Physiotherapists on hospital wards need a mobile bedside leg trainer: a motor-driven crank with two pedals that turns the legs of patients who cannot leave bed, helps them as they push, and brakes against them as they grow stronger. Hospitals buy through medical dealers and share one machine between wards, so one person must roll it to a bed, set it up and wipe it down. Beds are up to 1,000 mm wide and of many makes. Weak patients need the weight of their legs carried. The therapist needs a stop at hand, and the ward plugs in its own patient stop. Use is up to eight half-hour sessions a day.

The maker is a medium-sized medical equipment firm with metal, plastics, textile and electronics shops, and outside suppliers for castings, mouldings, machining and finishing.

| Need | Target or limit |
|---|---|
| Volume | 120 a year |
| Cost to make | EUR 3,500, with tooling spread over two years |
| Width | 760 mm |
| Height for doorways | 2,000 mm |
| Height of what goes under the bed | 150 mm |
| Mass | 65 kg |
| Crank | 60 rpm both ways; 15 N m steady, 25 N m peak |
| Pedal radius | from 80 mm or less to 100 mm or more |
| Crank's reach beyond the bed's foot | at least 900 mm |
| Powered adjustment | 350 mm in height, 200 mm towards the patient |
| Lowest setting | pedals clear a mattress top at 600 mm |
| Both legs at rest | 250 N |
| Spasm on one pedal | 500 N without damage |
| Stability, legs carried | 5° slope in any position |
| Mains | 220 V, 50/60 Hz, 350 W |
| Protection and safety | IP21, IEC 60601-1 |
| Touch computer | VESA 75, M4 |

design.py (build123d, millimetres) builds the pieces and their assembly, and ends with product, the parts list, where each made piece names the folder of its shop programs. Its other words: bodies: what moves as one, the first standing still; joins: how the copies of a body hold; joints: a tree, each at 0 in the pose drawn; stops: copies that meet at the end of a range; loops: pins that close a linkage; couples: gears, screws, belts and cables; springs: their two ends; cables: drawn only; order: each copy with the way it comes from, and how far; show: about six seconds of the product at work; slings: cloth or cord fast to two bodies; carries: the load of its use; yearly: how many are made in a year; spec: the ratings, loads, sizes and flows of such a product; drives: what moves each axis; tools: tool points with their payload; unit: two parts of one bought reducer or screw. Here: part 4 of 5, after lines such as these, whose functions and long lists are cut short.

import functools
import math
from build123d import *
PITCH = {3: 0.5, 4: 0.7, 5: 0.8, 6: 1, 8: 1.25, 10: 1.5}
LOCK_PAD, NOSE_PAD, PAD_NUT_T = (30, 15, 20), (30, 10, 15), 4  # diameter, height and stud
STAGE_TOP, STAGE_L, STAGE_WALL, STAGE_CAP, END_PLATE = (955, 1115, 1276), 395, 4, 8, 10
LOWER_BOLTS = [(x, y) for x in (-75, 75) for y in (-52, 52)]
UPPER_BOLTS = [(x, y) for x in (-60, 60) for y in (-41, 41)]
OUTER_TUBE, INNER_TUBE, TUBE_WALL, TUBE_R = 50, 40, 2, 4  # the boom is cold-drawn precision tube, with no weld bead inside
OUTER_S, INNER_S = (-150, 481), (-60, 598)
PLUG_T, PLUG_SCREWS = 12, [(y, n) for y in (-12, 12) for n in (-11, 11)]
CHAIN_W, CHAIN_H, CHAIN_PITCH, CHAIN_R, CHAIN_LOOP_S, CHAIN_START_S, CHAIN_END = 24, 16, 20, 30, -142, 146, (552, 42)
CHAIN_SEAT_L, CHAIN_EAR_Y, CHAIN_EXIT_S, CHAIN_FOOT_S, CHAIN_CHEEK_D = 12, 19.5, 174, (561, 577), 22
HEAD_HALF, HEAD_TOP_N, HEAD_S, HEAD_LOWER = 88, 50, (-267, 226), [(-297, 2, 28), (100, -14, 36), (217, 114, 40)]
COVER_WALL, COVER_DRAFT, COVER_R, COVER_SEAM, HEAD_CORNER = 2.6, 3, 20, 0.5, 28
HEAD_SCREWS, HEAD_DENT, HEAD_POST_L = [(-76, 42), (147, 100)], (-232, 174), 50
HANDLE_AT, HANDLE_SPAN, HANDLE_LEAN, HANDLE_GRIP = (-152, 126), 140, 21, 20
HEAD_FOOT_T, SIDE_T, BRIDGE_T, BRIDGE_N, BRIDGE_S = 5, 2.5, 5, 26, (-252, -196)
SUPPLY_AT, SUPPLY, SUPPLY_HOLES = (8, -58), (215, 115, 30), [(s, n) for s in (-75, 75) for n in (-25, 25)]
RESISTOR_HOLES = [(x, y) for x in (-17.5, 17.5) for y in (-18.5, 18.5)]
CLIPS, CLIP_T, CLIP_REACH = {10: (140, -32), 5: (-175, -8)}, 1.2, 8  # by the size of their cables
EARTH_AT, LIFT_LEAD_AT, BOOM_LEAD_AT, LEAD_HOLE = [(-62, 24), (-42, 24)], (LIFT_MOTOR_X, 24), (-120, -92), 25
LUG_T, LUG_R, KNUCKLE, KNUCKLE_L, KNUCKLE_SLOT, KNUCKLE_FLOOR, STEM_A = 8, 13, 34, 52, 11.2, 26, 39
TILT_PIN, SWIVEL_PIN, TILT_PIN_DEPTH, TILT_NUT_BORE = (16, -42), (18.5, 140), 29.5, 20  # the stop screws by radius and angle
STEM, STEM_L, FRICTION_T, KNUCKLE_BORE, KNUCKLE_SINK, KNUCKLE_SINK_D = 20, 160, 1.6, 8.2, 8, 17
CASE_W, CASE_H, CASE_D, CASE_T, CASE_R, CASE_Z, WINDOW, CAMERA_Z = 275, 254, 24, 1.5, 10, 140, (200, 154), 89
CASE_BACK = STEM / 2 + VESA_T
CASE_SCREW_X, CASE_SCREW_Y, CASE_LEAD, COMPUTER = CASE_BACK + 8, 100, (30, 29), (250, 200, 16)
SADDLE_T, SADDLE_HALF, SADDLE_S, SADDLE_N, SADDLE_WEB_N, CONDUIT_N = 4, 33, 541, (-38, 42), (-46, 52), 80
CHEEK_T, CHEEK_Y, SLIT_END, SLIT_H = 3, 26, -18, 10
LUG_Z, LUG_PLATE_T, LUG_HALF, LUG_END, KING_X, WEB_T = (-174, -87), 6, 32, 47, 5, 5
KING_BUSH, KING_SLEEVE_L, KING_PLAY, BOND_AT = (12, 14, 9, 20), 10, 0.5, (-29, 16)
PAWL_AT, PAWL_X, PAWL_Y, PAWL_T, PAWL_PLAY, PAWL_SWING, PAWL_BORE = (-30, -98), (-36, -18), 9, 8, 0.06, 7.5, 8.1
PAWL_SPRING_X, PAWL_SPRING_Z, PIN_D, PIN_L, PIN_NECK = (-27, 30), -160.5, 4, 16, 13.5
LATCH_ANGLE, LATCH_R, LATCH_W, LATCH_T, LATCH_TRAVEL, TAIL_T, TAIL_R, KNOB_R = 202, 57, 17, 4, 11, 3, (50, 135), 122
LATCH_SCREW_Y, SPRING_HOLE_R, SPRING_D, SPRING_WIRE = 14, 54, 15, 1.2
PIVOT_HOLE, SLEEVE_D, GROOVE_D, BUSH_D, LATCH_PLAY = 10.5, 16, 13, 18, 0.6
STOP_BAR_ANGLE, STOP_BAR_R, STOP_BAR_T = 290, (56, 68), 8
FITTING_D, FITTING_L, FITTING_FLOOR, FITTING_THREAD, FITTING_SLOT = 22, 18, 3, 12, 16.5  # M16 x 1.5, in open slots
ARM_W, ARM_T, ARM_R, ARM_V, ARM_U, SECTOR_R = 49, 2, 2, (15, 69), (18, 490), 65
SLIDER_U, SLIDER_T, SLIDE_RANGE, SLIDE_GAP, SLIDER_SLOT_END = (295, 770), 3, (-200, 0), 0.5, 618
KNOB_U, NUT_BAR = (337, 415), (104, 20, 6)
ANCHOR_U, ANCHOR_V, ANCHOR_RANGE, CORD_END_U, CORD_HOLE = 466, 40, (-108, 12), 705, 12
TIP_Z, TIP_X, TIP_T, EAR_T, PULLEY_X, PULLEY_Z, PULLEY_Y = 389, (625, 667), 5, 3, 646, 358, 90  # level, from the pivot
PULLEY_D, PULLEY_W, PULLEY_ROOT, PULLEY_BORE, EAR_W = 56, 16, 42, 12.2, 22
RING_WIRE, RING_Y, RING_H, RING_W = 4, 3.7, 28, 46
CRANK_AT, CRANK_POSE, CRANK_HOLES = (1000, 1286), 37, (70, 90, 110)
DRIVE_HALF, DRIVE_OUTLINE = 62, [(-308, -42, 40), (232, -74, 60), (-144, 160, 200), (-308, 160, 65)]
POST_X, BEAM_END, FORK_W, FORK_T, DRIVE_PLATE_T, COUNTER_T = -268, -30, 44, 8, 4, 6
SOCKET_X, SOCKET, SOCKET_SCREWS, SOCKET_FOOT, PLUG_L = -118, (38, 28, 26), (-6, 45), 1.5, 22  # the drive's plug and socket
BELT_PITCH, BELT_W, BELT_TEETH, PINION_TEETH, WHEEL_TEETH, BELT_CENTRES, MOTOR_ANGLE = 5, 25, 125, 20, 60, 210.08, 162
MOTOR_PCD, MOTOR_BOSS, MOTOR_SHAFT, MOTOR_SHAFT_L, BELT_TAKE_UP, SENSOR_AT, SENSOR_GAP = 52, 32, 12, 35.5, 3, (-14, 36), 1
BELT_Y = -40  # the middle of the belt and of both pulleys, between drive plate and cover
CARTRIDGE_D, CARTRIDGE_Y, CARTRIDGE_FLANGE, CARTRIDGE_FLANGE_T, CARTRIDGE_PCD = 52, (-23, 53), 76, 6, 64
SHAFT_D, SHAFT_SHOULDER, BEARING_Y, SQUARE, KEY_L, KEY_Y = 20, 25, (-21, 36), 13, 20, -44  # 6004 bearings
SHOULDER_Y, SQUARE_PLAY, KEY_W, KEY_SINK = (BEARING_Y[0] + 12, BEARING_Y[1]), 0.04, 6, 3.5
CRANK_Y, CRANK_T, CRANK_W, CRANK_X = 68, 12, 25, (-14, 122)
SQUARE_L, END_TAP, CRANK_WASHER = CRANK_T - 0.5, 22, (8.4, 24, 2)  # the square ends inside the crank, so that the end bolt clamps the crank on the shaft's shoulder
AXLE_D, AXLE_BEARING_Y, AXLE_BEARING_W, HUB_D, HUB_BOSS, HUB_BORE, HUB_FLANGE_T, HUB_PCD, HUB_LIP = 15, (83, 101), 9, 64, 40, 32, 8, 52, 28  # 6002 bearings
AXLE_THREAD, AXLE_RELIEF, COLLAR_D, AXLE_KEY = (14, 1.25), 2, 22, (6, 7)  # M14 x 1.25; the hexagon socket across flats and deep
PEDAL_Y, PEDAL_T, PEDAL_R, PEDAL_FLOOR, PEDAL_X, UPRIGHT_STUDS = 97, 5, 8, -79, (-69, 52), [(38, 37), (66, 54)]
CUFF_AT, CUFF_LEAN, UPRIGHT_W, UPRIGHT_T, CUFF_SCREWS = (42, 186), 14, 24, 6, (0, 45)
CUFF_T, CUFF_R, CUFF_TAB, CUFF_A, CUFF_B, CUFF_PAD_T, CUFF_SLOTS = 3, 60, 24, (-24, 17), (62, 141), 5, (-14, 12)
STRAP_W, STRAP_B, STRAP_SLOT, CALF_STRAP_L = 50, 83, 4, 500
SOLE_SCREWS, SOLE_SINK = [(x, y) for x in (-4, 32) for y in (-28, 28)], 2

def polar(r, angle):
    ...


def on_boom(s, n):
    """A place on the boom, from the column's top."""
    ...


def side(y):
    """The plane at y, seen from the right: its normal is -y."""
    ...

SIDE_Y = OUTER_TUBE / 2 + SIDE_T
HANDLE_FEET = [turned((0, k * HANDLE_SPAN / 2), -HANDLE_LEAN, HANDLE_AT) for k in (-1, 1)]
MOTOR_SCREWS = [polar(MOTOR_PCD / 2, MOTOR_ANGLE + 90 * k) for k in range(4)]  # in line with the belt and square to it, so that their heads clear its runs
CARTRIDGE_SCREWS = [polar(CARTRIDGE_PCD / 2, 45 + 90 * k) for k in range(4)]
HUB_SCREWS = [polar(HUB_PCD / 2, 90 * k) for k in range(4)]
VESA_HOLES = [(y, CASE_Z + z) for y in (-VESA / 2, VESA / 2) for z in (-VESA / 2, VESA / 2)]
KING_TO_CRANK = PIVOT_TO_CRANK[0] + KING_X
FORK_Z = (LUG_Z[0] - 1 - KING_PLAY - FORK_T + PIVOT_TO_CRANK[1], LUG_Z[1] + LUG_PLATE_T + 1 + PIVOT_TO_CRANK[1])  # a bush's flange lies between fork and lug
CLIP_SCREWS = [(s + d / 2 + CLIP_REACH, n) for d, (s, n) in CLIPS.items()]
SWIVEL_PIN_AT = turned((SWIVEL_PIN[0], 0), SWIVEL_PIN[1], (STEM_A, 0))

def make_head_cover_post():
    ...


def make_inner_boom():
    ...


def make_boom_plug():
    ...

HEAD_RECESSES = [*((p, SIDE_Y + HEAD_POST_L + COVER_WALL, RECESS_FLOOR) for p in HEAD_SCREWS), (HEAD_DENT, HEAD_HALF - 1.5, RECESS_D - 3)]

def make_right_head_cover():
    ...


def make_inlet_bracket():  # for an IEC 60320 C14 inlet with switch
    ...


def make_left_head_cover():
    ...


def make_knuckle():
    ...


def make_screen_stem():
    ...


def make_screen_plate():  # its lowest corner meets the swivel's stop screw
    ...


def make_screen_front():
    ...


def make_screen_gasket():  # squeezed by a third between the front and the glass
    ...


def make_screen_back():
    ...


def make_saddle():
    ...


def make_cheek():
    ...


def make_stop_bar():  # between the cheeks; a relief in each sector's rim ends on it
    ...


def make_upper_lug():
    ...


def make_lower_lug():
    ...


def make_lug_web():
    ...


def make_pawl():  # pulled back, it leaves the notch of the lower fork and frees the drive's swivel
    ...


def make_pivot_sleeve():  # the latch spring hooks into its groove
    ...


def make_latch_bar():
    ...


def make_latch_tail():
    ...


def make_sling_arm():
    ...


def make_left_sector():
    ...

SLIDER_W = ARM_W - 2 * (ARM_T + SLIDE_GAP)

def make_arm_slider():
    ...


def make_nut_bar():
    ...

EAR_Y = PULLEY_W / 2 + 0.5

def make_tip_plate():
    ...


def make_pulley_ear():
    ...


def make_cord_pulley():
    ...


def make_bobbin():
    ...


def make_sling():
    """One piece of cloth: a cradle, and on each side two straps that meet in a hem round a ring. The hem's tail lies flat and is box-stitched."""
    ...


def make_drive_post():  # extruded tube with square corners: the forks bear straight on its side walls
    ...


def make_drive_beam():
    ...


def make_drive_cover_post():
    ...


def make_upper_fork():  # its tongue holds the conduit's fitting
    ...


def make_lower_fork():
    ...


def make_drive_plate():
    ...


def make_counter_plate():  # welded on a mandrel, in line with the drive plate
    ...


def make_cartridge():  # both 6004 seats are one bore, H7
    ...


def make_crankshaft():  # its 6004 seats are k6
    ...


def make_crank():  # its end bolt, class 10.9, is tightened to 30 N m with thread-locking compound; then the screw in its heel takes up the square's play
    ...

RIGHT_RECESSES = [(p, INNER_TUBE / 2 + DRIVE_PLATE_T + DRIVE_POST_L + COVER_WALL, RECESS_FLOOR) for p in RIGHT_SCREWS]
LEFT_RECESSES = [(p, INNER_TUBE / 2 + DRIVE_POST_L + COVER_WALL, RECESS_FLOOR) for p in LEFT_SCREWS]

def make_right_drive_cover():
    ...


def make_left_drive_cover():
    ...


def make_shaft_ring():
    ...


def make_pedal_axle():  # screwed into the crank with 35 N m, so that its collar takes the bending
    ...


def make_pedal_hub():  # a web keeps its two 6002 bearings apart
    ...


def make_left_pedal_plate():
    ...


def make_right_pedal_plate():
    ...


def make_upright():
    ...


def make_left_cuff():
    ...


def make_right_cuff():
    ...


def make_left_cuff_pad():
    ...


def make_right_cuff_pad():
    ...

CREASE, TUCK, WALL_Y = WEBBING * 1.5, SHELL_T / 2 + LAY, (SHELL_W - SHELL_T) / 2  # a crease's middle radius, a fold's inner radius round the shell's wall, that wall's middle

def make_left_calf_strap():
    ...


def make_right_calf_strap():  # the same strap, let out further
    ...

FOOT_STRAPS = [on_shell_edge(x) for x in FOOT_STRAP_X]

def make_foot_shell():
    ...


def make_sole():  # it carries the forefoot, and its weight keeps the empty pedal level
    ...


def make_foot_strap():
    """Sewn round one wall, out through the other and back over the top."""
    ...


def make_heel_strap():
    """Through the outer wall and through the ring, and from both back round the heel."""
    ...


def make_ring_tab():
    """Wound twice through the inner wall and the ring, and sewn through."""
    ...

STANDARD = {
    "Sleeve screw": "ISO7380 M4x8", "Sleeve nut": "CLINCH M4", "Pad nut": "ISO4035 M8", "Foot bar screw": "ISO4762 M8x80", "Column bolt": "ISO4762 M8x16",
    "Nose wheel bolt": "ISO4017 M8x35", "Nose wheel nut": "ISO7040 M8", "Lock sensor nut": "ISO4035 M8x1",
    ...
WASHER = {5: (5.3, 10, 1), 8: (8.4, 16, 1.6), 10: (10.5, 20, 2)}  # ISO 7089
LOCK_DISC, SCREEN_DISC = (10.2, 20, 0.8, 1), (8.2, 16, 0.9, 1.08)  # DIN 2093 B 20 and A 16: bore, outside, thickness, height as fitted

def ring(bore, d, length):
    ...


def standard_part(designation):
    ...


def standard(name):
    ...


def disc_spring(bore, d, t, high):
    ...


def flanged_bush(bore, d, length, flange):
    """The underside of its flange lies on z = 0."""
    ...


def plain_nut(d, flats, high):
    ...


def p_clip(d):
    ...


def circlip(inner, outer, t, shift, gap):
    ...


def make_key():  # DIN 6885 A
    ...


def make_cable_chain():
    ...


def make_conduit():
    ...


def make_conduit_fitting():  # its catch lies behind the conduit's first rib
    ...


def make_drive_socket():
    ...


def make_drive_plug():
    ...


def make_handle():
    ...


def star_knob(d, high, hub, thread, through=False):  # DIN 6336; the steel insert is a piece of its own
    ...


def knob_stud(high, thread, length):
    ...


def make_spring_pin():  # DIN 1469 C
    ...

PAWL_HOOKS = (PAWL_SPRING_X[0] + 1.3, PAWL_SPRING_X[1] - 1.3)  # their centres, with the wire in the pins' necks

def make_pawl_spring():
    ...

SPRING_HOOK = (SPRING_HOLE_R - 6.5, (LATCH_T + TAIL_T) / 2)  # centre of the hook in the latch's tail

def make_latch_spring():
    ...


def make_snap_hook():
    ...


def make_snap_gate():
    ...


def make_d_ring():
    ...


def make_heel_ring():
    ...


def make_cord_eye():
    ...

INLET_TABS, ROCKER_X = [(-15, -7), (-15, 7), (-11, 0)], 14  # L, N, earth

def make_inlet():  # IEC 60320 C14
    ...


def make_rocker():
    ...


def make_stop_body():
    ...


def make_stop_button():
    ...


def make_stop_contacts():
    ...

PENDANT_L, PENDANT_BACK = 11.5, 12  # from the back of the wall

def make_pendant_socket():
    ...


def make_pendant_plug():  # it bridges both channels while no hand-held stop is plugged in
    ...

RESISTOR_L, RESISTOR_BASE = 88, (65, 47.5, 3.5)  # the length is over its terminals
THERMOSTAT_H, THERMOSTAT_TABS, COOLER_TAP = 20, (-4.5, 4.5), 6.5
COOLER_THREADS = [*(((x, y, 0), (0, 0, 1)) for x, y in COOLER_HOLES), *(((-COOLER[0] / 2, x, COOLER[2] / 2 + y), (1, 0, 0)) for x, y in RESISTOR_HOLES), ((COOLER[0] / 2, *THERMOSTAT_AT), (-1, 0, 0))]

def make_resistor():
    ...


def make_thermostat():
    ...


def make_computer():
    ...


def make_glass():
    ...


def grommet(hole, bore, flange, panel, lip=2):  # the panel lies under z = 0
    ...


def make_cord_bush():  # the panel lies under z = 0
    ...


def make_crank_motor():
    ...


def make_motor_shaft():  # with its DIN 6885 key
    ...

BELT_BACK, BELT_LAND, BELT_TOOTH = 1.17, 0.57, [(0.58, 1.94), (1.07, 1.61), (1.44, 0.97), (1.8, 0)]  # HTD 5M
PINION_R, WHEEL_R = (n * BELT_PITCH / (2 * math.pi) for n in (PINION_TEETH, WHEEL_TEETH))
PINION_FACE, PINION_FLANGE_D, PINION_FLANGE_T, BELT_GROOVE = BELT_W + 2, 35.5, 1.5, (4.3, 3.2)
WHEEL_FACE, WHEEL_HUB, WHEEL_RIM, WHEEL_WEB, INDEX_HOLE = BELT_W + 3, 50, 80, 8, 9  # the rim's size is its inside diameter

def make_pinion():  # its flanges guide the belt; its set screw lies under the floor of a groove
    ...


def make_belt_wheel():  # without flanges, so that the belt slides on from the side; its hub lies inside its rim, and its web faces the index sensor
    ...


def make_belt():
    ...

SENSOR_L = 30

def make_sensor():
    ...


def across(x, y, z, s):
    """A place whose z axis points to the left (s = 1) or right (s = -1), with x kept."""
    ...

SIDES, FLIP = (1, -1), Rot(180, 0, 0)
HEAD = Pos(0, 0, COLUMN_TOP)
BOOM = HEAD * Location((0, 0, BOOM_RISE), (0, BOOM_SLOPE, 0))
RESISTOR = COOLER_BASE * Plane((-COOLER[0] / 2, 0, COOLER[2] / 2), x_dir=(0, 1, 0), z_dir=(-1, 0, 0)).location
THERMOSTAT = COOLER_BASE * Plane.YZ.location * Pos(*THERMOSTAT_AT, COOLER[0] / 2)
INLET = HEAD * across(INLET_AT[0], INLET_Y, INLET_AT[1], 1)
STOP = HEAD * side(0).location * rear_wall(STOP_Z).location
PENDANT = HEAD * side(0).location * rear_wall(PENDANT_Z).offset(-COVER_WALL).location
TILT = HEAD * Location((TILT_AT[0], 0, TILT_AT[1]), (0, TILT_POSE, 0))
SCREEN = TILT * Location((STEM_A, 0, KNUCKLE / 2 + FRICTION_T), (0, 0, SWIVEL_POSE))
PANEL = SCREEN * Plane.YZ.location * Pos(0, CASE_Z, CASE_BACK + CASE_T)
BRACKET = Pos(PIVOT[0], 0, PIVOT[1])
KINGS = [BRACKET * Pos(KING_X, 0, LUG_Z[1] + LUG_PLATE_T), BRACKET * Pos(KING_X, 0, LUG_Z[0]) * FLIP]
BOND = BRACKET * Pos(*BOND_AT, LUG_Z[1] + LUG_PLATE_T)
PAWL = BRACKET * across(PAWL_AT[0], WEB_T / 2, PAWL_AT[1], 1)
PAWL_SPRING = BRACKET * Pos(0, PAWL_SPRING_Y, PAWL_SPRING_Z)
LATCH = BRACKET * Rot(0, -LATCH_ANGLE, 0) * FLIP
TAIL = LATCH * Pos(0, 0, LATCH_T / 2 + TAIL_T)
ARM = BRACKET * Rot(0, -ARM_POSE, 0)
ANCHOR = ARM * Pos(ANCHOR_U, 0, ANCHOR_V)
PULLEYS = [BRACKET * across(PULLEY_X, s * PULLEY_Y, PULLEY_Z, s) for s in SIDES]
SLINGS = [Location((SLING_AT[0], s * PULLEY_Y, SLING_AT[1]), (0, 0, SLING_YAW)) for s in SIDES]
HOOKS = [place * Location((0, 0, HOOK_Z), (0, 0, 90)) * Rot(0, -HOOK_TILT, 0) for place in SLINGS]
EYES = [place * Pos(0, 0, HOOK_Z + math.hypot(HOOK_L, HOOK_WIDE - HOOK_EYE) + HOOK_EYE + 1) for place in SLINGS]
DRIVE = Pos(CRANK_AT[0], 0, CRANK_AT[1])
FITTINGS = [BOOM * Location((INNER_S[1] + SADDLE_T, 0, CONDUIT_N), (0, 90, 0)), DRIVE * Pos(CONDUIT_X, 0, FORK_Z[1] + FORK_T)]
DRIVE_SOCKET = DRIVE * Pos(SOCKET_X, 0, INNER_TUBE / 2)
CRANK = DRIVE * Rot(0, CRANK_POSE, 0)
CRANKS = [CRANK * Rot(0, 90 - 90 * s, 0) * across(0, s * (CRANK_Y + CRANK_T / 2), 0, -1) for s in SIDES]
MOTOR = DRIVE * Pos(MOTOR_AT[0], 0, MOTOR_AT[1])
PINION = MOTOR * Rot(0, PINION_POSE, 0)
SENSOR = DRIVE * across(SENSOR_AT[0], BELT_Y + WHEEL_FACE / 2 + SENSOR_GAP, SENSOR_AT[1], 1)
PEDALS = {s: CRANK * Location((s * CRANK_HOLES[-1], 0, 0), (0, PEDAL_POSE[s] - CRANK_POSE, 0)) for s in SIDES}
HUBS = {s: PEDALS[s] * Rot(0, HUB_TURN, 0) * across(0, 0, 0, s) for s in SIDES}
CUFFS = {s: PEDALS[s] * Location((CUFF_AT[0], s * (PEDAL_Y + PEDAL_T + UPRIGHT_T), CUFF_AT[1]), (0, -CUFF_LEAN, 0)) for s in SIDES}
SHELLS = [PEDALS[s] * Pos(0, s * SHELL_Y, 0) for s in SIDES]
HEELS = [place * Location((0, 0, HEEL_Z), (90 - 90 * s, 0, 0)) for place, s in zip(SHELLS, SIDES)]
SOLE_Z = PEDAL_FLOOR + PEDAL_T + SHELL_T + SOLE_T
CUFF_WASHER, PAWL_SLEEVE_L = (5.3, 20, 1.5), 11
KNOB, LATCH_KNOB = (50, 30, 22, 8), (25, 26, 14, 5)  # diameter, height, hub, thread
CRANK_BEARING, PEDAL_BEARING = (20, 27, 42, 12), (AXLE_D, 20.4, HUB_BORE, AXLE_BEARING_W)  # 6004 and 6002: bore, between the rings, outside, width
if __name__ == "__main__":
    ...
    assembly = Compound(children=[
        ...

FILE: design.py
        THERMOSTAT * make_thermostat(),  # Thermostat-1
        RESISTOR * make_resistor(),  # Brake resistor-1
        *[RESISTOR * Pos(x, y, RESISTOR_BASE[2]) * standard("Resistor screw") for x, y in RESISTOR_HOLES],  # Resistor screw
        *[BOOM * across(s, SIDE_T - SIDE_Y, n, 1) * standard("Plate nut") for s, n in CLIP_SCREWS],  # Plate nut
        BOOM * across(CLIPS[10][0], -SIDE_Y, CLIPS[10][1], -1) * p_clip(10),  # Drive lead clip-1
        BOOM * across(CLIPS[5][0], -SIDE_Y, CLIPS[5][1], -1) * p_clip(5),  # Screen lead clip-1
        *[BOOM * across(s, -SIDE_Y - 2 * CLIP_T, n, -1) * standard("Clip screw") for s, n in CLIP_SCREWS],  # Clip screw
        *[HEAD * across(x, -SIDE_Y, z, -1) * grommet(LEAD_HOLE, 19, 31, SIDE_T) for x, z in (LIFT_LEAD_AT, on_boom(*BOOM_LEAD_AT))],  # Plate grommet
        *[HEAD * across(x, s * (SIDE_Y + HEAD_POST_L), z, s) * make_head_cover_post() for s in SIDES for x, z in HEAD_SCREWS],  # Head cover post
        HEAD * side(0).location * make_left_head_cover(),  # Left head cover-1
        HEAD * side(0).location * make_right_head_cover(),  # Right head cover-1
        *[HEAD * across(x, s * HEAD_RECESSES[0][1], z, s) * standard("Head cover screw") for s in SIDES for x, z in HEAD_SCREWS],  # Head cover screw
        *[HEAD * Location((HANDLE_AT[0], 0, HANDLE_AT[1]), (0, HANDLE_LEAN - 90, 0)) * across(0, s * HEAD_HALF, 0, s) * make_handle() for s in SIDES],  # Handle
        *[HEAD * across(x, s * (HEAD_HALF + HANDLE_GRIP), z, s) * standard("Handle screw") for s in SIDES for x, z in HANDLE_FEET],  # Handle screw
        HEAD * make_inlet_bracket(),  # Inlet bracket-1
        INLET * make_inlet(),  # Mains inlet-1
        INLET * Pos(ROCKER_X, 0, 2) * make_rocker(),  # Mains rocker-1
        STOP * make_stop_body(),  # Stop body-1
        STOP * make_stop_button(),  # Stop button-1
        STOP * Pos(0, 0, -COVER_WALL) * FLIP * ring(22, 29, 6),  # Stop nut-1
        STOP * make_stop_contacts(),  # Stop contacts-1
        PENDANT * make_pendant_socket(),  # Pendant socket-1
        PENDANT * Pos(0, 0, COVER_WALL) * plain_nut(16, 18, 2),  # Pendant nut-1
        PENDANT * make_pendant_plug(),  # Pendant plug-1
        BOOM * make_cable_chain(),  # Cable chain-1
        *[BOOM * Pos(CHAIN_START_S, s * CHAIN_EAR_Y, HEAD_TOP_N + 1.5) * standard("Chain screw") for s in SIDES],  # Chain screw
        *[BOOM * Pos(s, 0, INNER_TUBE / 2 + 1.5) * standard("Chain foot screw") for s in CHAIN_FOOT_S],  # Chain foot screw

        TILT * make_knuckle(),  # Knuckle-1
        TILT * across(0, -LUG_T / 2, 0, -1) * ring(8.4, 20, FRICTION_T),  # Tilt lining-1
        TILT * across(0, LUG_T / 2, 0, 1) * standard("Tilt washer"),  # Tilt washer-1
        *[TILT * across(0, KNUCKLE_SLOT / 2 + k * SCREEN_DISC[2], 0, 1) * disc_spring(*SCREEN_DISC) for k in (0, 1)],  # Tilt disc spring
        TILT * across(0, -KNUCKLE / 2, 0, -1) * standard("Tilt bolt"),  # Tilt bolt-1
        TILT * across(0, KNUCKLE_SLOT / 2 + sum(SCREEN_DISC[2:]), 0, 1) * standard("Tilt nut"),  # Tilt nut-1
        TILT * across(polar(*TILT_PIN)[0], KNUCKLE / 2 - 1, polar(*TILT_PIN)[1], 1) * standard("Tilt stop screw"),  # Tilt stop screw-1
        TILT * Pos(STEM_A, 0, KNUCKLE / 2) * standard("Swivel washer"),  # Swivel washer-1
        TILT * Pos(STEM_A, 0, KNUCKLE_SINK - KNUCKLE / 2) * FLIP * disc_spring(*SCREEN_DISC),  # Swivel disc spring-1
        TILT * Pos(STEM_A, 0, KNUCKLE_SINK - KNUCKLE / 2 - SCREEN_DISC[3]) * FLIP * standard("Swivel bolt"),  # Swivel bolt-1
        TILT * Pos(*SWIVEL_PIN_AT, KNUCKLE / 2) * standard("Swivel stop screw"),  # Swivel stop screw-1
        SCREEN * make_screen_stem(),  # Screen stem-1
        SCREEN * Plane.YZ.offset(STEM / 2).location * make_screen_plate(),  # Screen plate-1
        SCREEN * make_screen_back(),  # Screen back-1
        SCREEN * make_screen_front(),  # Screen front-1
        PANEL * make_computer(),  # Touch computer-1
        PANEL * Pos(0, 0, COMPUTER[2]) * make_glass(),  # Touch glass-1
        PANEL * Pos(0, 0, CASE_D - 2 * CASE_T) * make_screen_gasket(),  # Screen gasket-1
        SCREEN * Plane.YZ.location * Pos(*CASE_LEAD, CASE_BACK + CASE_T) * grommet(12, 8, 16, CASE_T),  # Grommet-1
        *[SCREEN * Location((STEM / 2, y, z), (0, -90, 0)) * standard("Computer screw") for y, z in VESA_HOLES],  # Computer screw
        *[SCREEN * Location((CASE_SCREW_X, k * CASE_SCREW_Y, CASE_Z + s * CASE_H / 2), (90 - 90 * s, 0, 0)) * standard("Case screw") for s in SIDES for k in SIDES],  # Case screw

        BOOM * make_inner_boom(),  # Inner boom-1
        BOOM * Plane.YZ.offset(INNER_S[1]).location * make_boom_plug(),  # Boom plug-1
        BOOM * Pos(INNER_S[1], 0, 0) * make_saddle(),  # Saddle-1
        *[BOOM * Location((INNER_S[1] + SADDLE_T, y, n), (0, 90, 0)) * standard("Saddle screw") for y, n in PLUG_SCREWS],  # Saddle screw
        *[BRACKET * side(y).location * make_cheek() for y in (CHEEK_Y + CHEEK_T, -CHEEK_Y)],  # Cheek
        BRACKET * Rot(0, -STOP_BAR_ANGLE, 0) * make_stop_bar(),  # Stop bar-1
        BRACKET * Pos(0, 0, LUG_Z[1]) * make_upper_lug(),  # Upper lug-1
        BRACKET * Pos(0, 0, LUG_Z[0]) * make_lower_lug(),  # Lower lug-1
        BRACKET * side(WEB_T / 2).location * make_lug_web(),  # Lug web-1
        BOND * Pos(0, 0, 1) * standard("Bond screw"),  # Bond screw-1
        *[place * ring(8.4, KING_BUSH[0], KING_SLEEVE_L) for place in KINGS],  # King sleeve
        *[place * Pos(0, 0, 1 + play) * FLIP * flanged_bush(*KING_BUSH) for place, play in zip(KINGS, (0, KING_PLAY))],  # King bush
        *[place * Pos(0, 0, KING_SLEEVE_L) * standard("King washer") for place in KINGS],  # King washer
        KINGS[0] * Pos(0, 0, KING_SLEEVE_L + WASHER[8][2]) * standard("Upper king bolt"),  # Upper king bolt-1
        KINGS[1] * Pos(0, 0, KING_SLEEVE_L + WASHER[8][2]) * standard("Lower king bolt"),  # Lower king bolt-1
        BRACKET * side(PAWL_Y + (PAWL_T - PAWL_PLAY) / 2).location * make_pawl(),  # Pawl-1
        PAWL * ring(5.3, 8, PAWL_SLEEVE_L),  # Pawl sleeve-1
        PAWL * Pos(0, 0, -WEB_T) * FLIP * standard("Pawl screw"),  # Pawl screw-1
        PAWL * Pos(0, 0, PAWL_SLEEVE_L) * standard("Pawl washer"),  # Pawl washer-1
        PAWL * Pos(0, 0, PAWL_SLEEVE_L + WASHER[5][2]) * standard("Pawl nut"),  # Pawl nut-1
        *[PAWL_SPRING * place * Pos(0, 0, -PIN_NECK) * make_spring_pin() for place in (across(PAWL_SPRING_X[0], 0, 0, 1), Pos(PAWL_SPRING_X[1], 0, 0))],  # Spring pin
        PAWL_SPRING * Pos(PAWL_HOOKS[0], 0, 0) * make_pawl_spring(),  # Pawl spring-1
        *[place * make_conduit_fitting() for place in FITTINGS],  # Conduit fitting
        *[place * Pos(0, 0, -wall) * FLIP * plain_nut(16, 19, 2.8) for place, wall in zip(FITTINGS, (SADDLE_T, FORK_T))],  # Conduit nut
        BRACKET * make_conduit(),  # Conduit-1
        BRACKET * across(0, 0, 0, 1) * make_pivot_sleeve(),  # Pivot sleeve-1
        BRACKET * across(0, -CHEEK_Y - CHEEK_T, 0, -1) * standard("Pivot bolt"),  # Pivot bolt-1
        BRACKET * across(0, CHEEK_Y + CHEEK_T, 0, 1) * standard("Pivot nut"),  # Pivot nut-1
        LATCH * make_latch_bar(),  # Latch bar-1
        TAIL * Pos(0, 0, -TAIL_T) * make_latch_tail(),  # Latch tail-1
        *[TAIL * Pos(LATCH_R + LATCH_W / 2, s * LATCH_SCREW_Y, 0) * standard("Latch screw") for s in SIDES],  # Latch screw
        TAIL * Pos(KNOB_R, 0, 0) * star_knob(*LATCH_KNOB),  # Latch knob-1
        TAIL * Pos(KNOB_R, 0, 0) * knob_stud(*LATCH_KNOB[1::2], 6),  # Latch knob stud-1
        TAIL * Pos(KNOB_R, 0, -TAIL_T) * FLIP * standard("Latch knob nut"),  # Latch knob nut-1
        LATCH * Rot(0, -math.degrees(math.atan2(*SPRING_HOOK[::-1])), 0) * make_latch_spring(),  # Latch spring-1

        ARM * make_sling_arm(),  # Sling arm-1
        ARM * side(ARM_W / 2).location * make_left_sector(),  # Left sector-1
        *[ARM * across(0, s * ARM_W / 2, 0, s) * flanged_bush(SLEEVE_D, BUSH_D, 12, 24) for s in SIDES],  # Arm bush
        ARM * make_arm_slider(),  # Arm slider-1
        *[ARM * across(CORD_END_U, s * SLIDER_W / 2, ANCHOR_V, s) * make_cord_bush() for s in SIDES],  # Cord bush
        ARM * Pos(sum(KNOB_U) / 2, 0, ARM_V[1] - ARM_T - SLIDER_T) * make_nut_bar(),  # Nut bar-1
        *[ARM * Pos(u, 0, ARM_V[1]) * star_knob(*KNOB) for u in KNOB_U],  # Clamp knob
        *[ARM * Pos(u, 0, ARM_V[1]) * knob_stud(*KNOB[1::2], 16) for u in KNOB_U],  # Clamp knob stud
        ANCHOR * across(0, 60, 0, 1) * standard("Anchor rod"),  # Anchor rod-1
        ANCHOR * across(0, SLIDER_T + 0.25 - SLIDER_W / 2, 0, 1) * ring(8.4, 12, SLIDER_W - 2 * SLIDER_T - 0.5),  # Anchor spacer-1
        *[ANCHOR * across(0, s * (ARM_W + PULLEY_W) / 2, 0, s) * make_bobbin() for s in SIDES],  # Bobbin
        *[ANCHOR * across(0, s * (ARM_W / 2 + PULLEY_W), 0, s) * star_knob(*KNOB, through=True) for s in SIDES],  # Anchor knob
        *[ANCHOR * across(0, s * (ARM_W / 2 + PULLEY_W), 0, s) * ring(KNOB[3], KNOB[3] + 3, KNOB[1] / 2) for s in SIDES],  # Anchor knob bush
        BRACKET * Pos(PULLEY_X, 0, TIP_Z) * make_tip_plate(),  # Tip plate-1
        *[BRACKET * across(PULLEY_X, s * PULLEY_Y + y, PULLEY_Z, -1) * make_pulley_ear() for s in SIDES for y in (EAR_Y + EAR_T, -EAR_Y)],  # Pulley ear
        *[place * make_cord_pulley() for place in PULLEYS],  # Cord pulley
        *[place * Pos(0, 0, -EAR_Y) * ring(8.4, 12, 2 * EAR_Y) for place in PULLEYS],  # Pulley sleeve
        *[place * Pos(0, 0, EAR_Y + EAR_T) * standard("Pulley bolt") for place in PULLEYS],  # Pulley bolt
        *[place * Pos(0, 0, -EAR_Y - EAR_T) * FLIP * standard("Pulley nut") for place in PULLEYS],  # Pulley nut
        *[place * make_cord_eye() for place in EYES],  # Cord eye
        *[place * make_snap_hook() for place in HOOKS],  # Snap hook
        *[place * make_snap_gate() for place in HOOKS],  # Snap gate
        *[place * Pos(0, s * RING_Y, 0) * make_d_ring() for place in SLINGS for s in SIDES],  # D-ring
        *[place * make_sling() for place in SLINGS],  # Sling

        DRIVE * Location((POST_X, 0, 0), (0, -90, 0)) * make_drive_post(),  # Drive post-1
        DRIVE * make_drive_beam(),  # Drive beam-1
        DRIVE * Pos(0, 0, FORK_Z[1]) * make_upper_fork(),  # Upper fork-1
        DRIVE * Pos(KING_TO_CRANK, 0, FORK_Z[0]) * make_lower_fork(),  # Lower fork-1
        DRIVE * side(-INNER_TUBE / 2).location * make_drive_plate(),  # Drive plate-1
        DRIVE * side(INNER_TUBE / 2 + COUNTER_T).location * make_counter_plate(),  # Counter plate-1
        DRIVE * across(0, 0, 0, 1) * make_cartridge(),  # Cartridge-1
        *[DRIVE * across(x, INNER_TUBE / 2 + COUNTER_T + CARTRIDGE_FLANGE_T, z, 1) * standard("Cartridge screw") for x, z in CARTRIDGE_SCREWS],  # Cartridge screw
        *[DRIVE * across(0, y, 0, 1) * ring(*CRANK_BEARING[1:]) for y in BEARING_Y],  # Crank bearing outer
        *[DRIVE * across(0, y, 0, 1) * ring(*CRANK_BEARING[:2], CRANK_BEARING[3]) for y in BEARING_Y],  # Crank bearing inner
        DRIVE * across(0, BEARING_Y[1] + CRANK_BEARING[3], 0, 1) * circlip(37.9, 44.5, 1.75, -0.8, 7),  # Bore circlip-1
        CRANK * across(0, 0, 0, 1) * make_crankshaft(),  # Crankshaft-1
        CRANK * Plane.YZ.location * Pos(KEY_Y, 0, SHAFT_D / 2 - KEY_SINK) * make_key(),  # Key-1
        CRANK * across(0, BELT_Y, 0, 1) * make_belt_wheel(),  # Belt wheel-1
        CRANK * Location((SHAFT_D / 2 + 2.5 + 12, BELT_Y, 0), (0, 90, 0)) * standard("Wheel set screw"),  # Wheel set screw-1
        MOTOR * Rot(0, -MOTOR_ANGLE, 0) * across(0, -INNER_TUBE / 2, 0, 1) * make_crank_motor(),  # Crank motor-1
        PINION * across(0, -INNER_TUBE / 2, 0, 1) * make_motor_shaft(),  # Motor shaft-1
        PINION * across(0, BELT_Y, 0, 1) * make_pinion(),  # Pinion-1
        PINION * Location((MOTOR_SHAFT / 2 + 1.5 + 5, BELT_Y, 0), (0, 90, 0)) * standard("Pinion set screw"),  # Pinion set screw-1
        *[MOTOR * across(x, -INNER_TUBE / 2 - DRIVE_PLATE_T, z, -1) * standard("Motor washer") for x, z in MOTOR_SCREWS],  # Motor washer
        *[MOTOR * across(x, -INNER_TUBE / 2 - DRIVE_PLATE_T - WASHER[5][2], z, -1) * standard("Motor screw") for x, z in MOTOR_SCREWS],  # Motor screw
        MOTOR * Rot(0, 180 - MOTOR_ANGLE, 0) * across(0, BELT_Y - BELT_W / 2, 0, 1) * make_belt(),  # Belt-1
        SENSOR * make_sensor(),  # Index sensor-1
        DRIVE * across(SENSOR_AT[0], -INNER_TUBE / 2, SENSOR_AT[1], 1) * Rot(0, 0, 20) * standard("Sensor nut"),  # Sensor nut-1
        DRIVE_SOCKET * make_drive_socket(),  # Drive socket-1
        DRIVE_SOCKET * make_drive_plug(),  # Drive plug-1
        *[DRIVE_SOCKET * Pos(x, 0, SOCKET_FOOT) * standard("Socket screw") for x in SOCKET_SCREWS],  # Socket screw
        *[DRIVE * across(x, s * (floor - COVER_WALL), z, s) * make_drive_cover_post() for s, recesses in zip(SIDES, (LEFT_RECESSES, RIGHT_RECESSES)) for (x, z), floor, _ in recesses],  # Drive cover post
        DRIVE * side(0).location * make_left_drive_cover(),  # Left drive cover-1
        DRIVE * side(0).location * make_right_drive_cover(),  # Right drive cover-1
        *[DRIVE * across(x, s * floor, z, s) * standard("Drive cover screw") for s, recesses in zip(SIDES, (LEFT_RECESSES, RIGHT_RECESSES)) for (x, z), floor, _ in recesses],  # Drive cover screw
        *[DRIVE * across(0, s * DRIVE_HALF, 0, s) * make_shaft_ring() for s in SIDES],  # Shaft ring
        *[place * make_crank() for place in CRANKS],  # Crank
        *[CRANK * across(0, s * (CRANK_Y + CRANK_T), 0, s) * ring(*CRANK_WASHER) for s in SIDES],  # Crank washer
        *[CRANK * across(0, s * (CRANK_Y + CRANK_T + CRANK_WASHER[2]), 0, s) * standard("Crank bolt") for s in SIDES],  # Crank bolt
        *[place * Location(((SQUARE_PLAY - SQUARE) / 2 - 10, 0, 0), (0, -90, 0)) * standard("Crank screw") for place in CRANKS],  # Crank screw
        *[place * across(CRANK_HOLES[-1], AXLE_THREAD[0] / 2 + 10, 0, 1) * standard_part("ISO4762 M6x10") for place in CRANKS],  # Axle screw

        *[HUBS[s] * make_pedal_axle() for s in SIDES],  # Pedal axle
        *[HUBS[s] * Pos(0, 0, y) * ring(*PEDAL_BEARING[:2], PEDAL_BEARING[3]) for s in SIDES for y in AXLE_BEARING_Y],  # Pedal bearing inner
        *[HUBS[s] * Pos(0, 0, y) * ring(*PEDAL_BEARING[1:]) for s in SIDES for y in AXLE_BEARING_Y],  # Pedal bearing outer
        *[HUBS[s] * Pos(0, 0, AXLE_BEARING_Y[1] + PEDAL_BEARING[3]) * circlip(14.3, 17.8, 1, 0.45, 3.8) for s in SIDES],  # Axle circlip
        *[HUBS[s] * make_pedal_hub() for s in SIDES],  # Pedal hub
        *[HUBS[s] * Pos(x, y, PEDAL_Y + PEDAL_T) * standard("Hub screw") for s in SIDES for x, y in HUB_SCREWS],  # Hub screw
        PEDALS[1] * make_left_pedal_plate(),  # Left pedal plate-1
        PEDALS[-1] * make_right_pedal_plate(),  # Right pedal plate-1
        *[PEDALS[s] * side(s * (PEDAL_Y + PEDAL_T + UPRIGHT_T / 2) + UPRIGHT_T / 2).location * make_upright() for s in SIDES],  # Upright
        *[PEDALS[s] * across(x, s * (PEDAL_Y + PEDAL_T + UPRIGHT_T), z, -s) * standard("Upright stud") for s in SIDES for x, z in UPRIGHT_STUDS],  # Upright stud
        *[PEDALS[s] * across(x, s * PEDAL_Y, z, -s) * standard("Upright nut") for s in SIDES for x, z in UPRIGHT_STUDS],  # Upright nut
        CUFFS[1] * make_left_cuff(),  # Left cuff-1
        CUFFS[-1] * make_right_cuff(),  # Right cuff-1
        CUFFS[1] * make_left_cuff_pad(),  # Left cuff pad-1
        CUFFS[-1] * make_right_cuff_pad(),  # Right cuff pad-1
        CUFFS[1] * Pos(0, 0, STRAP_B) * make_left_calf_strap(),  # Left calf strap-1
        CUFFS[-1] * Pos(0, 0, STRAP_B) * make_right_calf_strap(),  # Right calf strap-1
        *[CUFFS[s] * across(0, -s * UPRIGHT_T, b, -s) * ring(*CUFF_WASHER) for s in SIDES for b in CUFF_SCREWS],  # Cuff washer
        *[CUFFS[s] * across(0, -s * (UPRIGHT_T + CUFF_WASHER[2]), b, -s) * standard("Cuff screw") for s in SIDES for b in CUFF_SCREWS],  # Cuff screw
        *[CUFFS[s] * across(0, s * CUFF_T, b, s) * standard("Cuff nut") for s in SIDES for b in CUFF_SCREWS],  # Cuff nut
        *[place * make_foot_shell() for place in SHELLS],  # Foot shell
        *[place * Pos(0, 0, SOLE_Z) * make_sole() for place in SHELLS],  # Sole
        *[place * Pos(x, y, SOLE_Z - SOLE_SINK) * standard("Sole screw") for place in SHELLS for x, y in SOLE_SCREWS],  # Sole screw
        *[place * Pos(x, y, PEDAL_FLOOR) * FLIP * standard("Sole nut") for place in SHELLS for x, y in SOLE_SCREWS],  # Sole nut
        *[place * Location((x, 0, z), (0, -lean, 0)) * make_foot_strap() for place in SHELLS for x, z, lean in FOOT_STRAPS],  # Foot strap
        *[place * make_heel_strap() for place in HEELS],  # Heel strap
        *[place * make_ring_tab() for place in HEELS],  # Ring tab
        *[place * Pos(0, -WALL_Y, 0) * make_heel_ring() for place in HEELS],  # Heel ring
    ])


# The product


def at(place, x=0, y=0, z=0):
    return [round(v, 3) for v in (place * Pos(x, y, z)).position]


def way(place, x=0, y=0, z=0):
    return [round(v, 5) for v in (place * Pos(x, y, z)).position - place.position]


def copies(*entries):
    """Names of copies: "Spine" is Spine-1, ("Foot", 4) is Foot-1 to Foot-4, ("Foot", 3, 4) is Foot-3 to Foot-4."""
    spans = [(e, 1, 1) if isinstance(e, str) else (e[0], 1, e[1]) if len(e) == 2 else e for e in entries]
    return [f"{name}-{k}" for name, first, last in spans for k in range(first, last + 1)]


def share(k, *entries):
    """The copies of side k (0 left, 1 right) among pieces of which each side has one, or the number given."""
    return copies(*[(e, k + 1, k + 1) if isinstance(e, str) else (e[0], k * e[1] + 1, (k + 1) * e[1]) for e in entries])


def join(how, host, names):
    return [[name, host, how] for name in names]


def put(names, direction=None, travel=None, **more):
    return {"put": names, **({"from": direction, "travel": travel} if direction else {}), **more}


def singly(names, direction, travel):
    return [put([name], direction, travel) for name in names]


def outward(k, sign=1):
    return [0, sign * SIDES[k], 0]


def both(entry, travel, sign=1):
    """A step for each side, from outside."""
    return [put(share(k, entry), outward(k, sign), travel) for k in (0, 1)]


def times(direction, length):
    return [round(length * v, 3) for v in direction]


def made(material, finish, *names, **more):
    return {name: {"folder": name.lower().replace(" ", "_"), "material": material, "finish": finish, **more} for name in names}


def bought(what, material, finish, grams, *threads, **more):
    return {"bought": what, "material": material, "finish": finish, "grams": grams, **({"threads": list(threads)} if threads else {}), **more}


def thread(male, d, low, high, place=(0, 0), pitch=None):
    return {"male": male, "d": d, "pitch": pitch or PITCH[d], "from": [*place, low], "to": [*place, high]}


def set_screw_thread(d, root, hub):
    return {"male": False, "d": d, "pitch": PITCH[d], "from": [root, 0, 0], "to": [hub / 2, 0, 0]}


X, Y, Z, BACK, BELOW = [1, 0, 0], [0, 1, 0], [0, 0, 1], [-1, 0, 0], [0, 0, -1]
ALONG, ABOVE = way(BOOM, x=1), way(BOOM, z=1)
STEEL, SHEET_ALUMINIUM, ALUMINIUM, STAINLESS = "mild steel S235", "aluminium 5052-H32", "aluminium 6061-T6", "stainless steel 304"
BLUE, GREY, WHITE, BLACK, ZINC = "#3f86b8 paint", "#b9bcc0 paint", "#f2f2f0 plastic", "black plastic", "zinc steel"
CASTOR = "swivel castor 50 x 18 with M10 x 15 stem, 40 kg"
COLUMN = "three-stage lifting column 196 x 148, 24 V 5 A motor, telescopic lead screw, 4000 N, 1000 N m, stroke 400, Hall sensors, end switches, coiled 3-core through-lead"
ACTUATOR = "linear actuator 24 V 2.5 A, 1500 N, stroke 250, self-locking screw, Hall sensors, end switches"
GEARMOTOR = "flat DC motor 24 V 150 W with 15:1 planetary gearbox and encoder"
POWER = "medical power supply 24 V 350 W, 14.6 A, enclosed, with fan"
MAINS = "IEC appliance inlet with switch and 4 A fuse, C14, 10 A, snap-in"
BUTTON = "latching emergency stop 22 mm, 2 NC, twist release"
COMPUTER_NAME = "open-frame 10 inch touch computer 24 V 12 W with camera, VESA 75"
HOOK = "steel snap hook 50 x 5, 100 kg"
HEAT_SINK = "hollow-fin heat sink 50 x 50 x 75 with axial fan 24 V 1 W, 0.8 K/W, tapped to order"
STOP_SOCKET = "round panel socket M16 x 1 with nut, 4 pins, 125 V, 5 A"
COMPOSITE = "mild steel strip with sintered bronze and PTFE lining", "tin-plated steel"

PIECES = {
    **made(STEEL, BLUE, "Spine", "Foot", "Bulkhead", "Nose bulkhead", "Nose ear", "Sensor tab", "Castor plate", "Pedestal", "Column seat", "Lock shaft", "Lock lever", "Lock crank", "Pad beam", "Beam arm", "Beam lug",
           "Bridge", "Screen lug", "Saddle", "Cheek", "Stop bar", "Upper lug", "Lower lug", "Lug web", "Latch tail"),
    **made("structural steel S355", BLUE, "Sling arm", "Left sector"),
    **made(STEEL, GREY, "Head foot", "Left side plate", "Right side plate", "Handle post", "Handle bar", "Head cover post", "Inlet bracket", "Outer boom", "Chain seat", "Inner boom", "Boom plug"),
    **made(STEEL, ZINC, "Pivot sleeve", "Nut bar"),
    **made("steel C45", ZINC, "Crank", threads=[thread(False, AXLE_THREAD[0], -CRANK_T / 2, CRANK_T / 2, (x, 0), AXLE_THREAD[1]) for x in CRANK_HOLES]),
    **made("alloy steel 42CrMo4", ZINC, "Crankshaft"),  # this and the axles from bar that is sold quenched and tempered
    **made("alloy steel 42CrMo4", ZINC, "Pedal axle", threads=[thread(True, AXLE_THREAD[0], CRANK_Y, CRANK_Y + CRANK_T - AXLE_RELIEF, pitch=AXLE_THREAD[1])]),
    **made(STAINLESS, "stainless steel", "Latch bar", "Pawl", "Foot bar", "Foot bar end", "Boom shim", "Side shim"),
    **made(SHEET_ALUMINIUM, BLUE, "Sleeve half", "Screen front", "Screen back", "Left pedal plate", "Right pedal plate", "Shaft ring", "Arm slider"),
    **made(ALUMINIUM, BLUE, "Knuckle", "Screen stem", "Screen plate", "Upright", "Drive post", "Drive beam", "Upper fork", "Lower fork", "Drive plate", "Counter plate", "Drive cover post",
           "Tip plate", "Pulley ear", "Left cuff", "Right cuff"),
    **made(ALUMINIUM, "aluminium", "Toggle link", "Lock rod", "Nose shaft", "Nose crank", "Lock leg", "Front beam", "Cartridge", "Pedal hub"),
    **made(ALUMINIUM, "black anodised aluminium", "Sole"),
    **made("ABS V0", WHITE, "Left head cover", "Right head cover", "Left drive cover", "Right drive cover"),
    **made("ABS", BLACK, "Foot shell", "Wiper"),
    **made("acetal (POM)", BLACK, "Boom pad", "Side pad", "Cord pulley", "Bobbin"),
    **made("foam", "black foam", "Left cuff pad", "Right cuff pad", "Screen gasket"),
    **made("fabric", "black fabric", "Sling", "Left calf strap", "Right calf strap", "Foot strap", "Heel strap", "Ring tab"),
    **made("FR4", "green", "Controller board"),
    **{name: {"bought": designation, **({} if "NYLON" in designation else {"finish": ZINC})} for name, designation in STANDARD.items()},
    "Castor head": bought(CASTOR, ZINC, ZINC, 37, thread(True, 10, 0, 15)),
    "Castor nut": bought("weld nut DIN 929 M10", "mild steel", BLUE, 10, thread(False, 10, 0, 8)),
    "Castor fork": bought(CASTOR, ZINC, ZINC, 57),
    "Castor wheel": bought(CASTOR, "rubber", "grey rubber", 32),
    "Lock pad stud": bought("rubber foot with stud 30 x 15, M8 x 20, 40 kg", ZINC, ZINC, 16, thread(True, 8, 0, LOCK_PAD[2])),
    "Lock pad": bought("rubber foot with stud 30 x 15, M8 x 20, 40 kg", "rubber", "black rubber", 9),
    "Nose pad stud": bought("rubber foot with stud 30 x 10, M8 x 15, 60 kg", ZINC, ZINC, 14, thread(True, 8, 0, NOSE_PAD[2])),
    "Nose pad": bought("rubber foot with stud 30 x 10, M8 x 15, 60 kg", "rubber", "black rubber", 6),
    "Nose wheel": bought("plain polyamide wheel 50 x 16, bore 12, 75 kg", "pa6", BLACK, 21),
    "Lock bush": bought("flanged composite bush 10 x 12 x 7, flange 18", *COMPOSITE, 2.9),
    "Lock ring": bought("nylon spacer sleeve 12.2 x 18 x 5.5", "pa6", "white plastic", 0.9),
    "Lock disc spring": bought("disc spring DIN 2093 B, 20 x 10.2 x 0.8, free height 1.35, 660 N as fitted", "spring steel", "blackened steel", 1.5),
    **dict.fromkeys(("Tilt disc spring", "Swivel disc spring"), bought("disc spring DIN 2093 A, 16 x 8.2 x 0.9, free height 1.25, 690 N as fitted", "spring steel", "blackened steel", 1)),
    "Tilt lining": bought("friction washer 8.4 x 20 x 1.6, brake lining, friction 0.4", "bakelite", "dark grey plastic", 0.8),
    "Lock screw": bought("shoulder screw 10 x 10, M8, ISO 7379, 12.9", "alloy steel 12.9", "blackened steel", 20, thread(True, 8, -2.7, -13)),
    "Lock rod screw": bought("shoulder screw 10 x 16, M8, ISO 7379, 12.9", "alloy steel 12.9", "blackened steel", 24, thread(True, 8, -2.7, -13)),
    "Column outer": bought(COLUMN, "aluminium", "#dcdde0 paint", 3300, *(thread(False, 8, 0, END_PLATE, p) for p in LOWER_BOLTS)),
    "Column middle": bought(COLUMN, "aluminium", "#dcdde0 paint", 2500),
    "Column inner": bought(COLUMN, "aluminium", "#dcdde0 paint", 2000, *(thread(False, 8, STAGE_L, STAGE_L - END_PLATE, p) for p in UPPER_BOLTS)),
    "Lift motor": bought(COLUMN, "steel", "blackened steel", 900),
    "Lift tube": bought(COLUMN, "steel", "steel", 400),
    "Actuator": bought(ACTUATOR, "aluminium", "aluminium", 950),
    "Actuator rod": bought(ACTUATOR, "stainless steel", "stainless steel", 300),
    "Actuator spacer": bought("steel spacer sleeve 10.5 x 16 x 15", ZINC, ZINC, 13),
    "Supply": bought(POWER, "aluminium", "aluminium", 760, *(thread(False, 4, 0, 4, p) for p in SUPPLY_HOLES)),
    "Terminal cover": bought(POWER, "pc", "clear", 3),
    "Earth lug": bought("ring terminal M5 with serrated washer, 1.5 mm2", "copper", "tin", 0.5),
    "Drive lead clip": bought("nylon P-clip 10 mm, 10 wide, M4, black", "pa6", BLACK, 0.9, flexible=True),
    "Screen lead clip": bought("nylon P-clip 5 mm, 10 wide, M4, black", "pa6", BLACK, 0.6, flexible=True),
    "Plate grommet": bought("rubber grommet for a 25 mm hole, 25 x 19, 2.5 mm panel", "rubber", "black rubber", 3, flexible=True),
    "Cord bush": bought("nylon snap bush for a 12 mm hole, bore 9, 3 mm panel", "pa6", BLACK, 0.4, flexible=True),
    "Brake resistor": bought("aluminium-housed resistor 10 ohm 100 W", "aluminium", "#c9a227 paint", 115),
    "Cooler": bought(HEAT_SINK, "aluminium", "aluminium", 330, *({"male": False, "d": 4, "pitch": PITCH[4], "from": list(start), "to": list(Vector(start) + Vector(along) * COOLER_TAP)} for start, along in COOLER_THREADS)),
    "Cooler fan": bought(HEAT_SINK, "pbt", BLACK, 22),
    "Thermostat": bought("bimetal thermostat 100 C, normally closed, 250 V 10 A, M4 stud", "brass", "brass", 12, thread(True, 4, 0, -5)),
    "Handle": bought("bow handle 140, two M8 counterbores, polyamide", "pa6, glass-filled", BLACK, 110),
    "Mains inlet": bought(MAINS, "pa6", BLACK, 27),
    "Mains rocker": bought(MAINS, "pc", "red plastic", 1.5),
    "Stop body": bought(BUTTON, "pa6", BLACK, 14, thread(True, 22, -0.5, -13, pitch=1.5)),
    "Stop button": bought(BUTTON, "pa6", "red plastic", 14),
    "Stop nut": bought(BUTTON, "pa6", "grey plastic", 4, thread(False, 22, 0, 6, pitch=1.5)),
    "Stop contacts": bought(BUTTON, "pa6", "grey plastic", 28),
    "Pendant socket": bought(STOP_SOCKET, "zinc", "nickel", 10, thread(True, 16, 0, PENDANT_L, pitch=1)),
    "Pendant nut": bought(STOP_SOCKET, "zinc", "nickel", 1.2, thread(False, 16, 0, 2, pitch=1)),
    "Pendant plug": bought("round bridging plug M16 x 1, 4 pins, with two wire links", "zinc", "nickel", 23, thread(False, 16, 5, PENDANT_L, pitch=1)),
    "Cable chain": bought("cable chain 24 x 16, pitch 20, radius 30, with cross bars that snap open, end brackets and cable-tie combs", "pa6", BLACK, 120, flexible=True),
    "Conduit": bought("corrugated polyamide conduit 16 x 12, cut to length", "pa6", BLACK, 14, flexible=True),
    "Conduit fitting": bought("straight push-in fitting for 16 mm corrugated conduit, M16 x 1.5", "pa6", BLACK, 5, thread(True, 16, 0, -FITTING_THREAD, pitch=1.5)),
    "Conduit nut": bought("hex lock nut M16x1.5, 19 across flats, 2.8 high", "brass", "nickel", 2.7, thread(False, 16, 0, 2.8, pitch=1.5)),
    "Drive socket": bought("keyed panel socket with mounting foot, 2 power contacts 20 A, 7 signal contacts", "pa6", BLACK, 26),
    "Drive plug": bought("keyed latching cable plug, 2 power contacts 20 A, 7 signal contacts", "pa6", "grey plastic", 20),
    "King bush": bought("flanged composite bush 12 x 14 x 9, flange 20", *COMPOSITE, 4),
    "King sleeve": bought("ground steel spacer sleeve 8.4 x 12 x 10", "steel", "steel", 4.5),
    "Pawl sleeve": bought("steel spacer sleeve 5.3 x 8 x 11", ZINC, ZINC, 2.4),
    "Spring pin": bought("grooved pin with neck DIN 1469 C, 4 x 16", ZINC, ZINC, 1.5),
    "Pawl spring": bought("tension spring 8 x 1, free length 48, 0.9 N/mm, hooks", "spring steel", ZINC, 5),
    "Touch computer": bought(COMPUTER_NAME, "aluminium", "dark grey paint", 560, *(thread(False, 4, 0, 8, (y, z - CASE_Z)) for y, z in VESA_HOLES)),
    "Touch glass": bought(COMPUTER_NAME, "glass", "#d5d3dc plastic", 350),
    "Grommet": bought("rubber grommet for a 12 mm hole, 12 x 8, 1.5 mm panel", "rubber", "black rubber", 0.91, flexible=True),
    "Latch knob": bought("star knob 25, M5x6 stud", "pa6, glass-filled", BLACK, 7),
    "Latch knob stud": bought("star knob 25, M5x6 stud", ZINC, ZINC, 6, thread(True, 5, 0, -6)),
    "Latch spring": bought("tension spring 15 x 1.2, free length 48, 0.45 N/mm, hooks", "spring steel", ZINC, 9),
    "Arm bush": bought("flanged composite bush 16 x 18 x 12, flange 24", *COMPOSITE, 6.3),
    "Clamp knob": bought("star knob 50, M8x16 stud", "pa6, glass-filled", BLACK, 32),
    "Clamp knob stud": bought("star knob 50, M8x16 stud", ZINC, ZINC, 17, thread(True, 8, 0, -16)),
    "Anchor knob": bought("star knob 50, M8 through bush", "pa6, glass-filled", BLACK, 28),
    "Anchor knob bush": bought("star knob 50, M8 through bush", ZINC, ZINC, 5, thread(False, 8, 0, KNOB[1] / 2)),
    "Anchor spacer": bought("steel spacer sleeve 8.4 x 12 x 37.5", ZINC, ZINC, 17),
    **dict.fromkeys(("Pulley sleeve", "Nose wheel sleeve"), bought("steel spacer sleeve 8.4 x 12 x 17", ZINC, ZINC, 8)),
    "Cord eye": bought("crimped eye end for 7 mm elastic cord", "aluminium", "aluminium", 12),
    "Snap hook": bought(HOOK, "mild steel", ZINC, 13),
    "Snap gate": bought(HOOK, "mild steel", ZINC, 4),
    "D-ring": bought("welded D-ring for 40 mm webbing, wire 4", "stainless steel", "stainless steel", 12),
    "Heel ring": bought("welded square ring for 40 mm webbing, wire 3", "stainless steel", "stainless steel", 6.3),
    "Axle screw": bought("socket head screw M6 x 10 with brass tip", ZINC, ZINC, 4.7, thread(True, 6, 0, -10)),
    "Crank bearing outer": {"bought": "BEARING 6004"},
    "Crank bearing inner": {"bought": "BEARING 6004"},
    "Pedal bearing outer": {"bought": "BEARING 6002"},
    "Pedal bearing inner": {"bought": "BEARING 6002"},
    "Bore circlip": bought("bore circlip DIN 472 42 x 1.75, groove 44.5 x 1.85", "spring steel", "blackened steel", 5.4, flexible=True),
    "Axle circlip": bought("shaft circlip DIN 471 15 x 1, groove 14.3 x 1.1", "spring steel", "blackened steel", 0.7, flexible=True),
    "Key": bought("parallel key DIN6885 A 6 x 6 x 20, steel C45", "steel C45", "steel", 5.3),
    "Belt wheel": bought("timing pulley HTD 5M, 60 teeth, 25 mm belt, web type, bore 20, keyway, index hole", "aluminium 6061", "aluminium", 310, set_screw_thread(6, SHAFT_D / 2 + 2.8, WHEEL_HUB)),
    "Pinion": bought("timing pulley HTD 5M, 20 teeth, 25 mm belt, flanged, without hub, bore 12, keyway", "aluminium 6061", "aluminium", 44, set_screw_thread(5, MOTOR_SHAFT / 2 + 1.8, 2 * (PINION_R - BELT_LAND) - BELT_GROOVE[0])),
    "Belt": bought("timing belt HTD 5M, round-tooth 5 mm, 25 wide, endless, 625 long, 125 teeth", "rubber", "black rubber", 53, flexible=True),
    "Crank motor": bought(GEARMOTOR, "steel", "blackened steel", 1350, *(thread(False, 5, 0, 12, polar(MOTOR_PCD / 2, 90 * k)) for k in range(4))),
    "Motor shaft": bought(GEARMOTOR, "steel", "steel", 95),
    **dict.fromkeys(("Index sensor", "Lock sensor"), bought("inductive proximity sensor M8 x 1, 24 V, NPN, normally open, 2 mm on all metals", "brass", "nickel", 12, thread(True, 8, 0.5, SENSOR_L - 4, pitch=1))),
    "Crank washer": bought("large washer M8, 8.4 x 24 x 2, hardened 300 HV, zinc steel", ZINC, ZINC, 6.2),
    "Cuff washer": bought("penny washer M5, 20 x 1.5, zinc steel", ZINC, ZINC, 3.4),
}

PAD_SET = (("Pad nut", 2), ("Lock pad stud", 2), ("Lock pad", 2))
NOSE_PAD_SET = (("Pad nut", 5, 6), ("Nose pad stud", 2), ("Nose pad", 2))
BODIES = {
    "base": [],
    **{f"castor {k}": [f"Castor fork-{k}"] for k in range(1, 5)},
    **{f"wheel {k}": [f"Castor wheel-{k}"] for k in range(1, 5)},
    "nose wheel": copies("Nose wheel"),
    "lock": copies("Lock shaft", "Lock crank", ("Lock rod screw", 2), ("Lock screw", 2), ("Lock lever", 2), "Foot bar", ("Foot bar end", 2), ("Foot bar screw", 2)),
    "toggle": copies("Toggle link"),
    "lock rod": copies("Lock rod"),
    "rear lock": copies("Pad beam", ("Beam arm", 2), "Beam lug", ("Lock rod screw", 3, 3), ("Lock screw", 3, 4)) + share(0, *PAD_SET),
    "front lock": copies("Nose shaft", "Nose crank", ("Lock leg", 2), "Front beam", ("Lock rod screw", 4, 4), ("Lock screw", 5, 6), *NOSE_PAD_SET) + share(1, *PAD_SET),
    "middle stage": copies("Column middle"),
    "head": copies("Column inner", "Lift motor", ("Column bolt", 5, 8), "Head foot", "Left side plate", "Right side plate", ("Handle post", 2), "Handle bar", "Bridge", "Screen lug", "Outer boom",
                   "Chain seat", "Wiper", ("Boom pad", 2), ("Boom shim", 2), ("Side pad", 2), ("Side shim", 2), "Inlet bracket", "Actuator", ("Actuator spacer", 2), "Actuator bolt", "Actuator nut", "Supply", "Terminal cover", ("Supply screw", 4),
                   ("Earth lug", 2), ("Earth screw", 2), ("Earth nut", 2), "Controller board", ("Board standoff", 6), ("Board screw", 6), "Brake resistor", ("Resistor screw", 4),
                   "Cooler", "Cooler fan", ("Cooler screw", 2), "Thermostat", ("Plate nut", 2), "Drive lead clip", "Screen lead clip", ("Clip screw", 2), ("Plate grommet", 2), ("Head cover post", 4),
                   "Left head cover", "Right head cover", ("Head cover screw", 4), ("Handle", 2), ("Handle screw", 4), "Mains inlet", "Mains rocker", "Stop body", "Stop nut",
                   "Stop contacts", "Pendant socket", "Pendant nut", "Pendant plug", "Cable chain", ("Chain screw", 2), "Tilt washer"),
    "lift tube": copies("Lift tube"),
    "stop button": copies("Stop button"),
    "knuckle": copies("Knuckle", "Tilt lining", ("Tilt disc spring", 2), "Tilt bolt", "Tilt nut", "Tilt stop screw", "Swivel washer", "Swivel disc spring", "Swivel stop screw"),
    "screen": copies("Swivel bolt", "Screen stem", "Screen plate", "Screen back", "Screen front", "Touch computer", "Touch glass", "Screen gasket", "Grommet", ("Computer screw", 4), ("Case screw", 4)),
    "boom": copies("Inner boom", "Boom plug", ("Boom pad", 3, 6), ("Boom shim", 3, 6), "Actuator rod", "Rod pin", ("Chain foot screw", 2), "Saddle", ("Saddle screw", 4), ("Cheek", 2), "Stop bar", "Upper lug",
                   "Lower lug", "Lug web", "Bond screw", ("Earth lug", 3, 3), ("King sleeve", 2), ("King washer", 2), "Upper king bolt", "Lower king bolt", "Pawl sleeve", "Pawl screw",
                   "Pawl washer", "Pawl nut", ("Spring pin", 2, 2), "Pawl spring", "Conduit", "Conduit fitting", "Conduit nut", "Pivot sleeve", "Pivot bolt", "Pivot nut", "Latch spring"),
    "pawl": copies("Pawl", "Spring pin"),
    "drive": copies("Drive post", "Drive beam", "Upper fork", "Lower fork", ("King bush", 2), "Drive plate", "Counter plate", "Cartridge", ("Cartridge screw", 4), ("Crank bearing outer", 2),
                    "Bore circlip", "Crank motor", ("Motor washer", 4), ("Motor screw", 4), "Index sensor", "Sensor nut", "Belt", "Drive socket", "Drive plug", ("Socket screw", 2),
                    ("Conduit fitting", 2, 2), ("Conduit nut", 2, 2), ("Drive cover post", 6), "Left drive cover", "Right drive cover", ("Drive cover screw", 6), ("Shaft ring", 2)),
    "pinion": copies("Motor shaft", "Pinion", "Pinion set screw"),
    "crank": copies("Crankshaft", ("Crank bearing inner", 2), "Key", "Belt wheel", "Wheel set screw", ("Crank", 2), ("Crank washer", 2), ("Crank bolt", 2), ("Crank screw", 2), ("Axle screw", 2), ("Pedal axle", 2),
                    ("Pedal bearing inner", 4), ("Axle circlip", 2)),
    **{f"{hand.lower()} pedal": copies(f"{hand} pedal plate", f"{hand} cuff", f"{hand} cuff pad", f"{hand} calf strap")
       + share(k, ("Pedal bearing outer", 2), "Pedal hub", ("Hub screw", 4), "Upright", ("Upright stud", 2), ("Upright nut", 2), ("Cuff washer", 2), ("Cuff screw", 2), ("Cuff nut", 2),
               "Foot shell", "Sole", ("Sole screw", 4), ("Sole nut", 4), ("Foot strap", 2), "Heel strap", "Ring tab", "Heel ring") for k, hand in enumerate(("Left", "Right"))},
    "latch": copies("Latch bar", "Latch tail", ("Latch screw", 2), "Latch knob", "Latch knob stud", "Latch knob nut"),
    "arm": copies("Sling arm", "Left sector", ("Arm bush", 2), "Nut bar", ("Clamp knob", 2), ("Clamp knob stud", 2)),
    "anchor": copies("Anchor rod", "Anchor spacer", ("Bobbin", 2), ("Anchor knob", 2), ("Anchor knob bush", 2)),
    "slider": copies("Arm slider", "Tip plate", ("Pulley ear", 4), ("Pulley bolt", 2), ("Pulley nut", 2), ("Pulley sleeve", 2), ("Cord bush", 2)),
    **{f"{hand} pulley": share(k, "Cord pulley") for k, hand in enumerate(("left", "right"))},
    **{f"{hand} sling": share(k, "Cord eye", "Snap hook", "Snap gate", ("D-ring", 2), "Sling") for k, hand in enumerate(("left", "right"))},
}

JOINS = [
    *join("weld", "Spine-1", copies(("Foot", 4), ("Bulkhead", 3), "Nose bulkhead", ("Nose ear", 2), "Sensor tab", ("Pedestal", 2))),
    *join("press", "Spine-1", copies(("Lock bush", 6))),
    *([f"Castor plate-{k}", f"Foot-{k}", "weld"] for k in range(1, 5)),
    *join("weld", "Column seat-1", copies(("Pedestal", 2))),
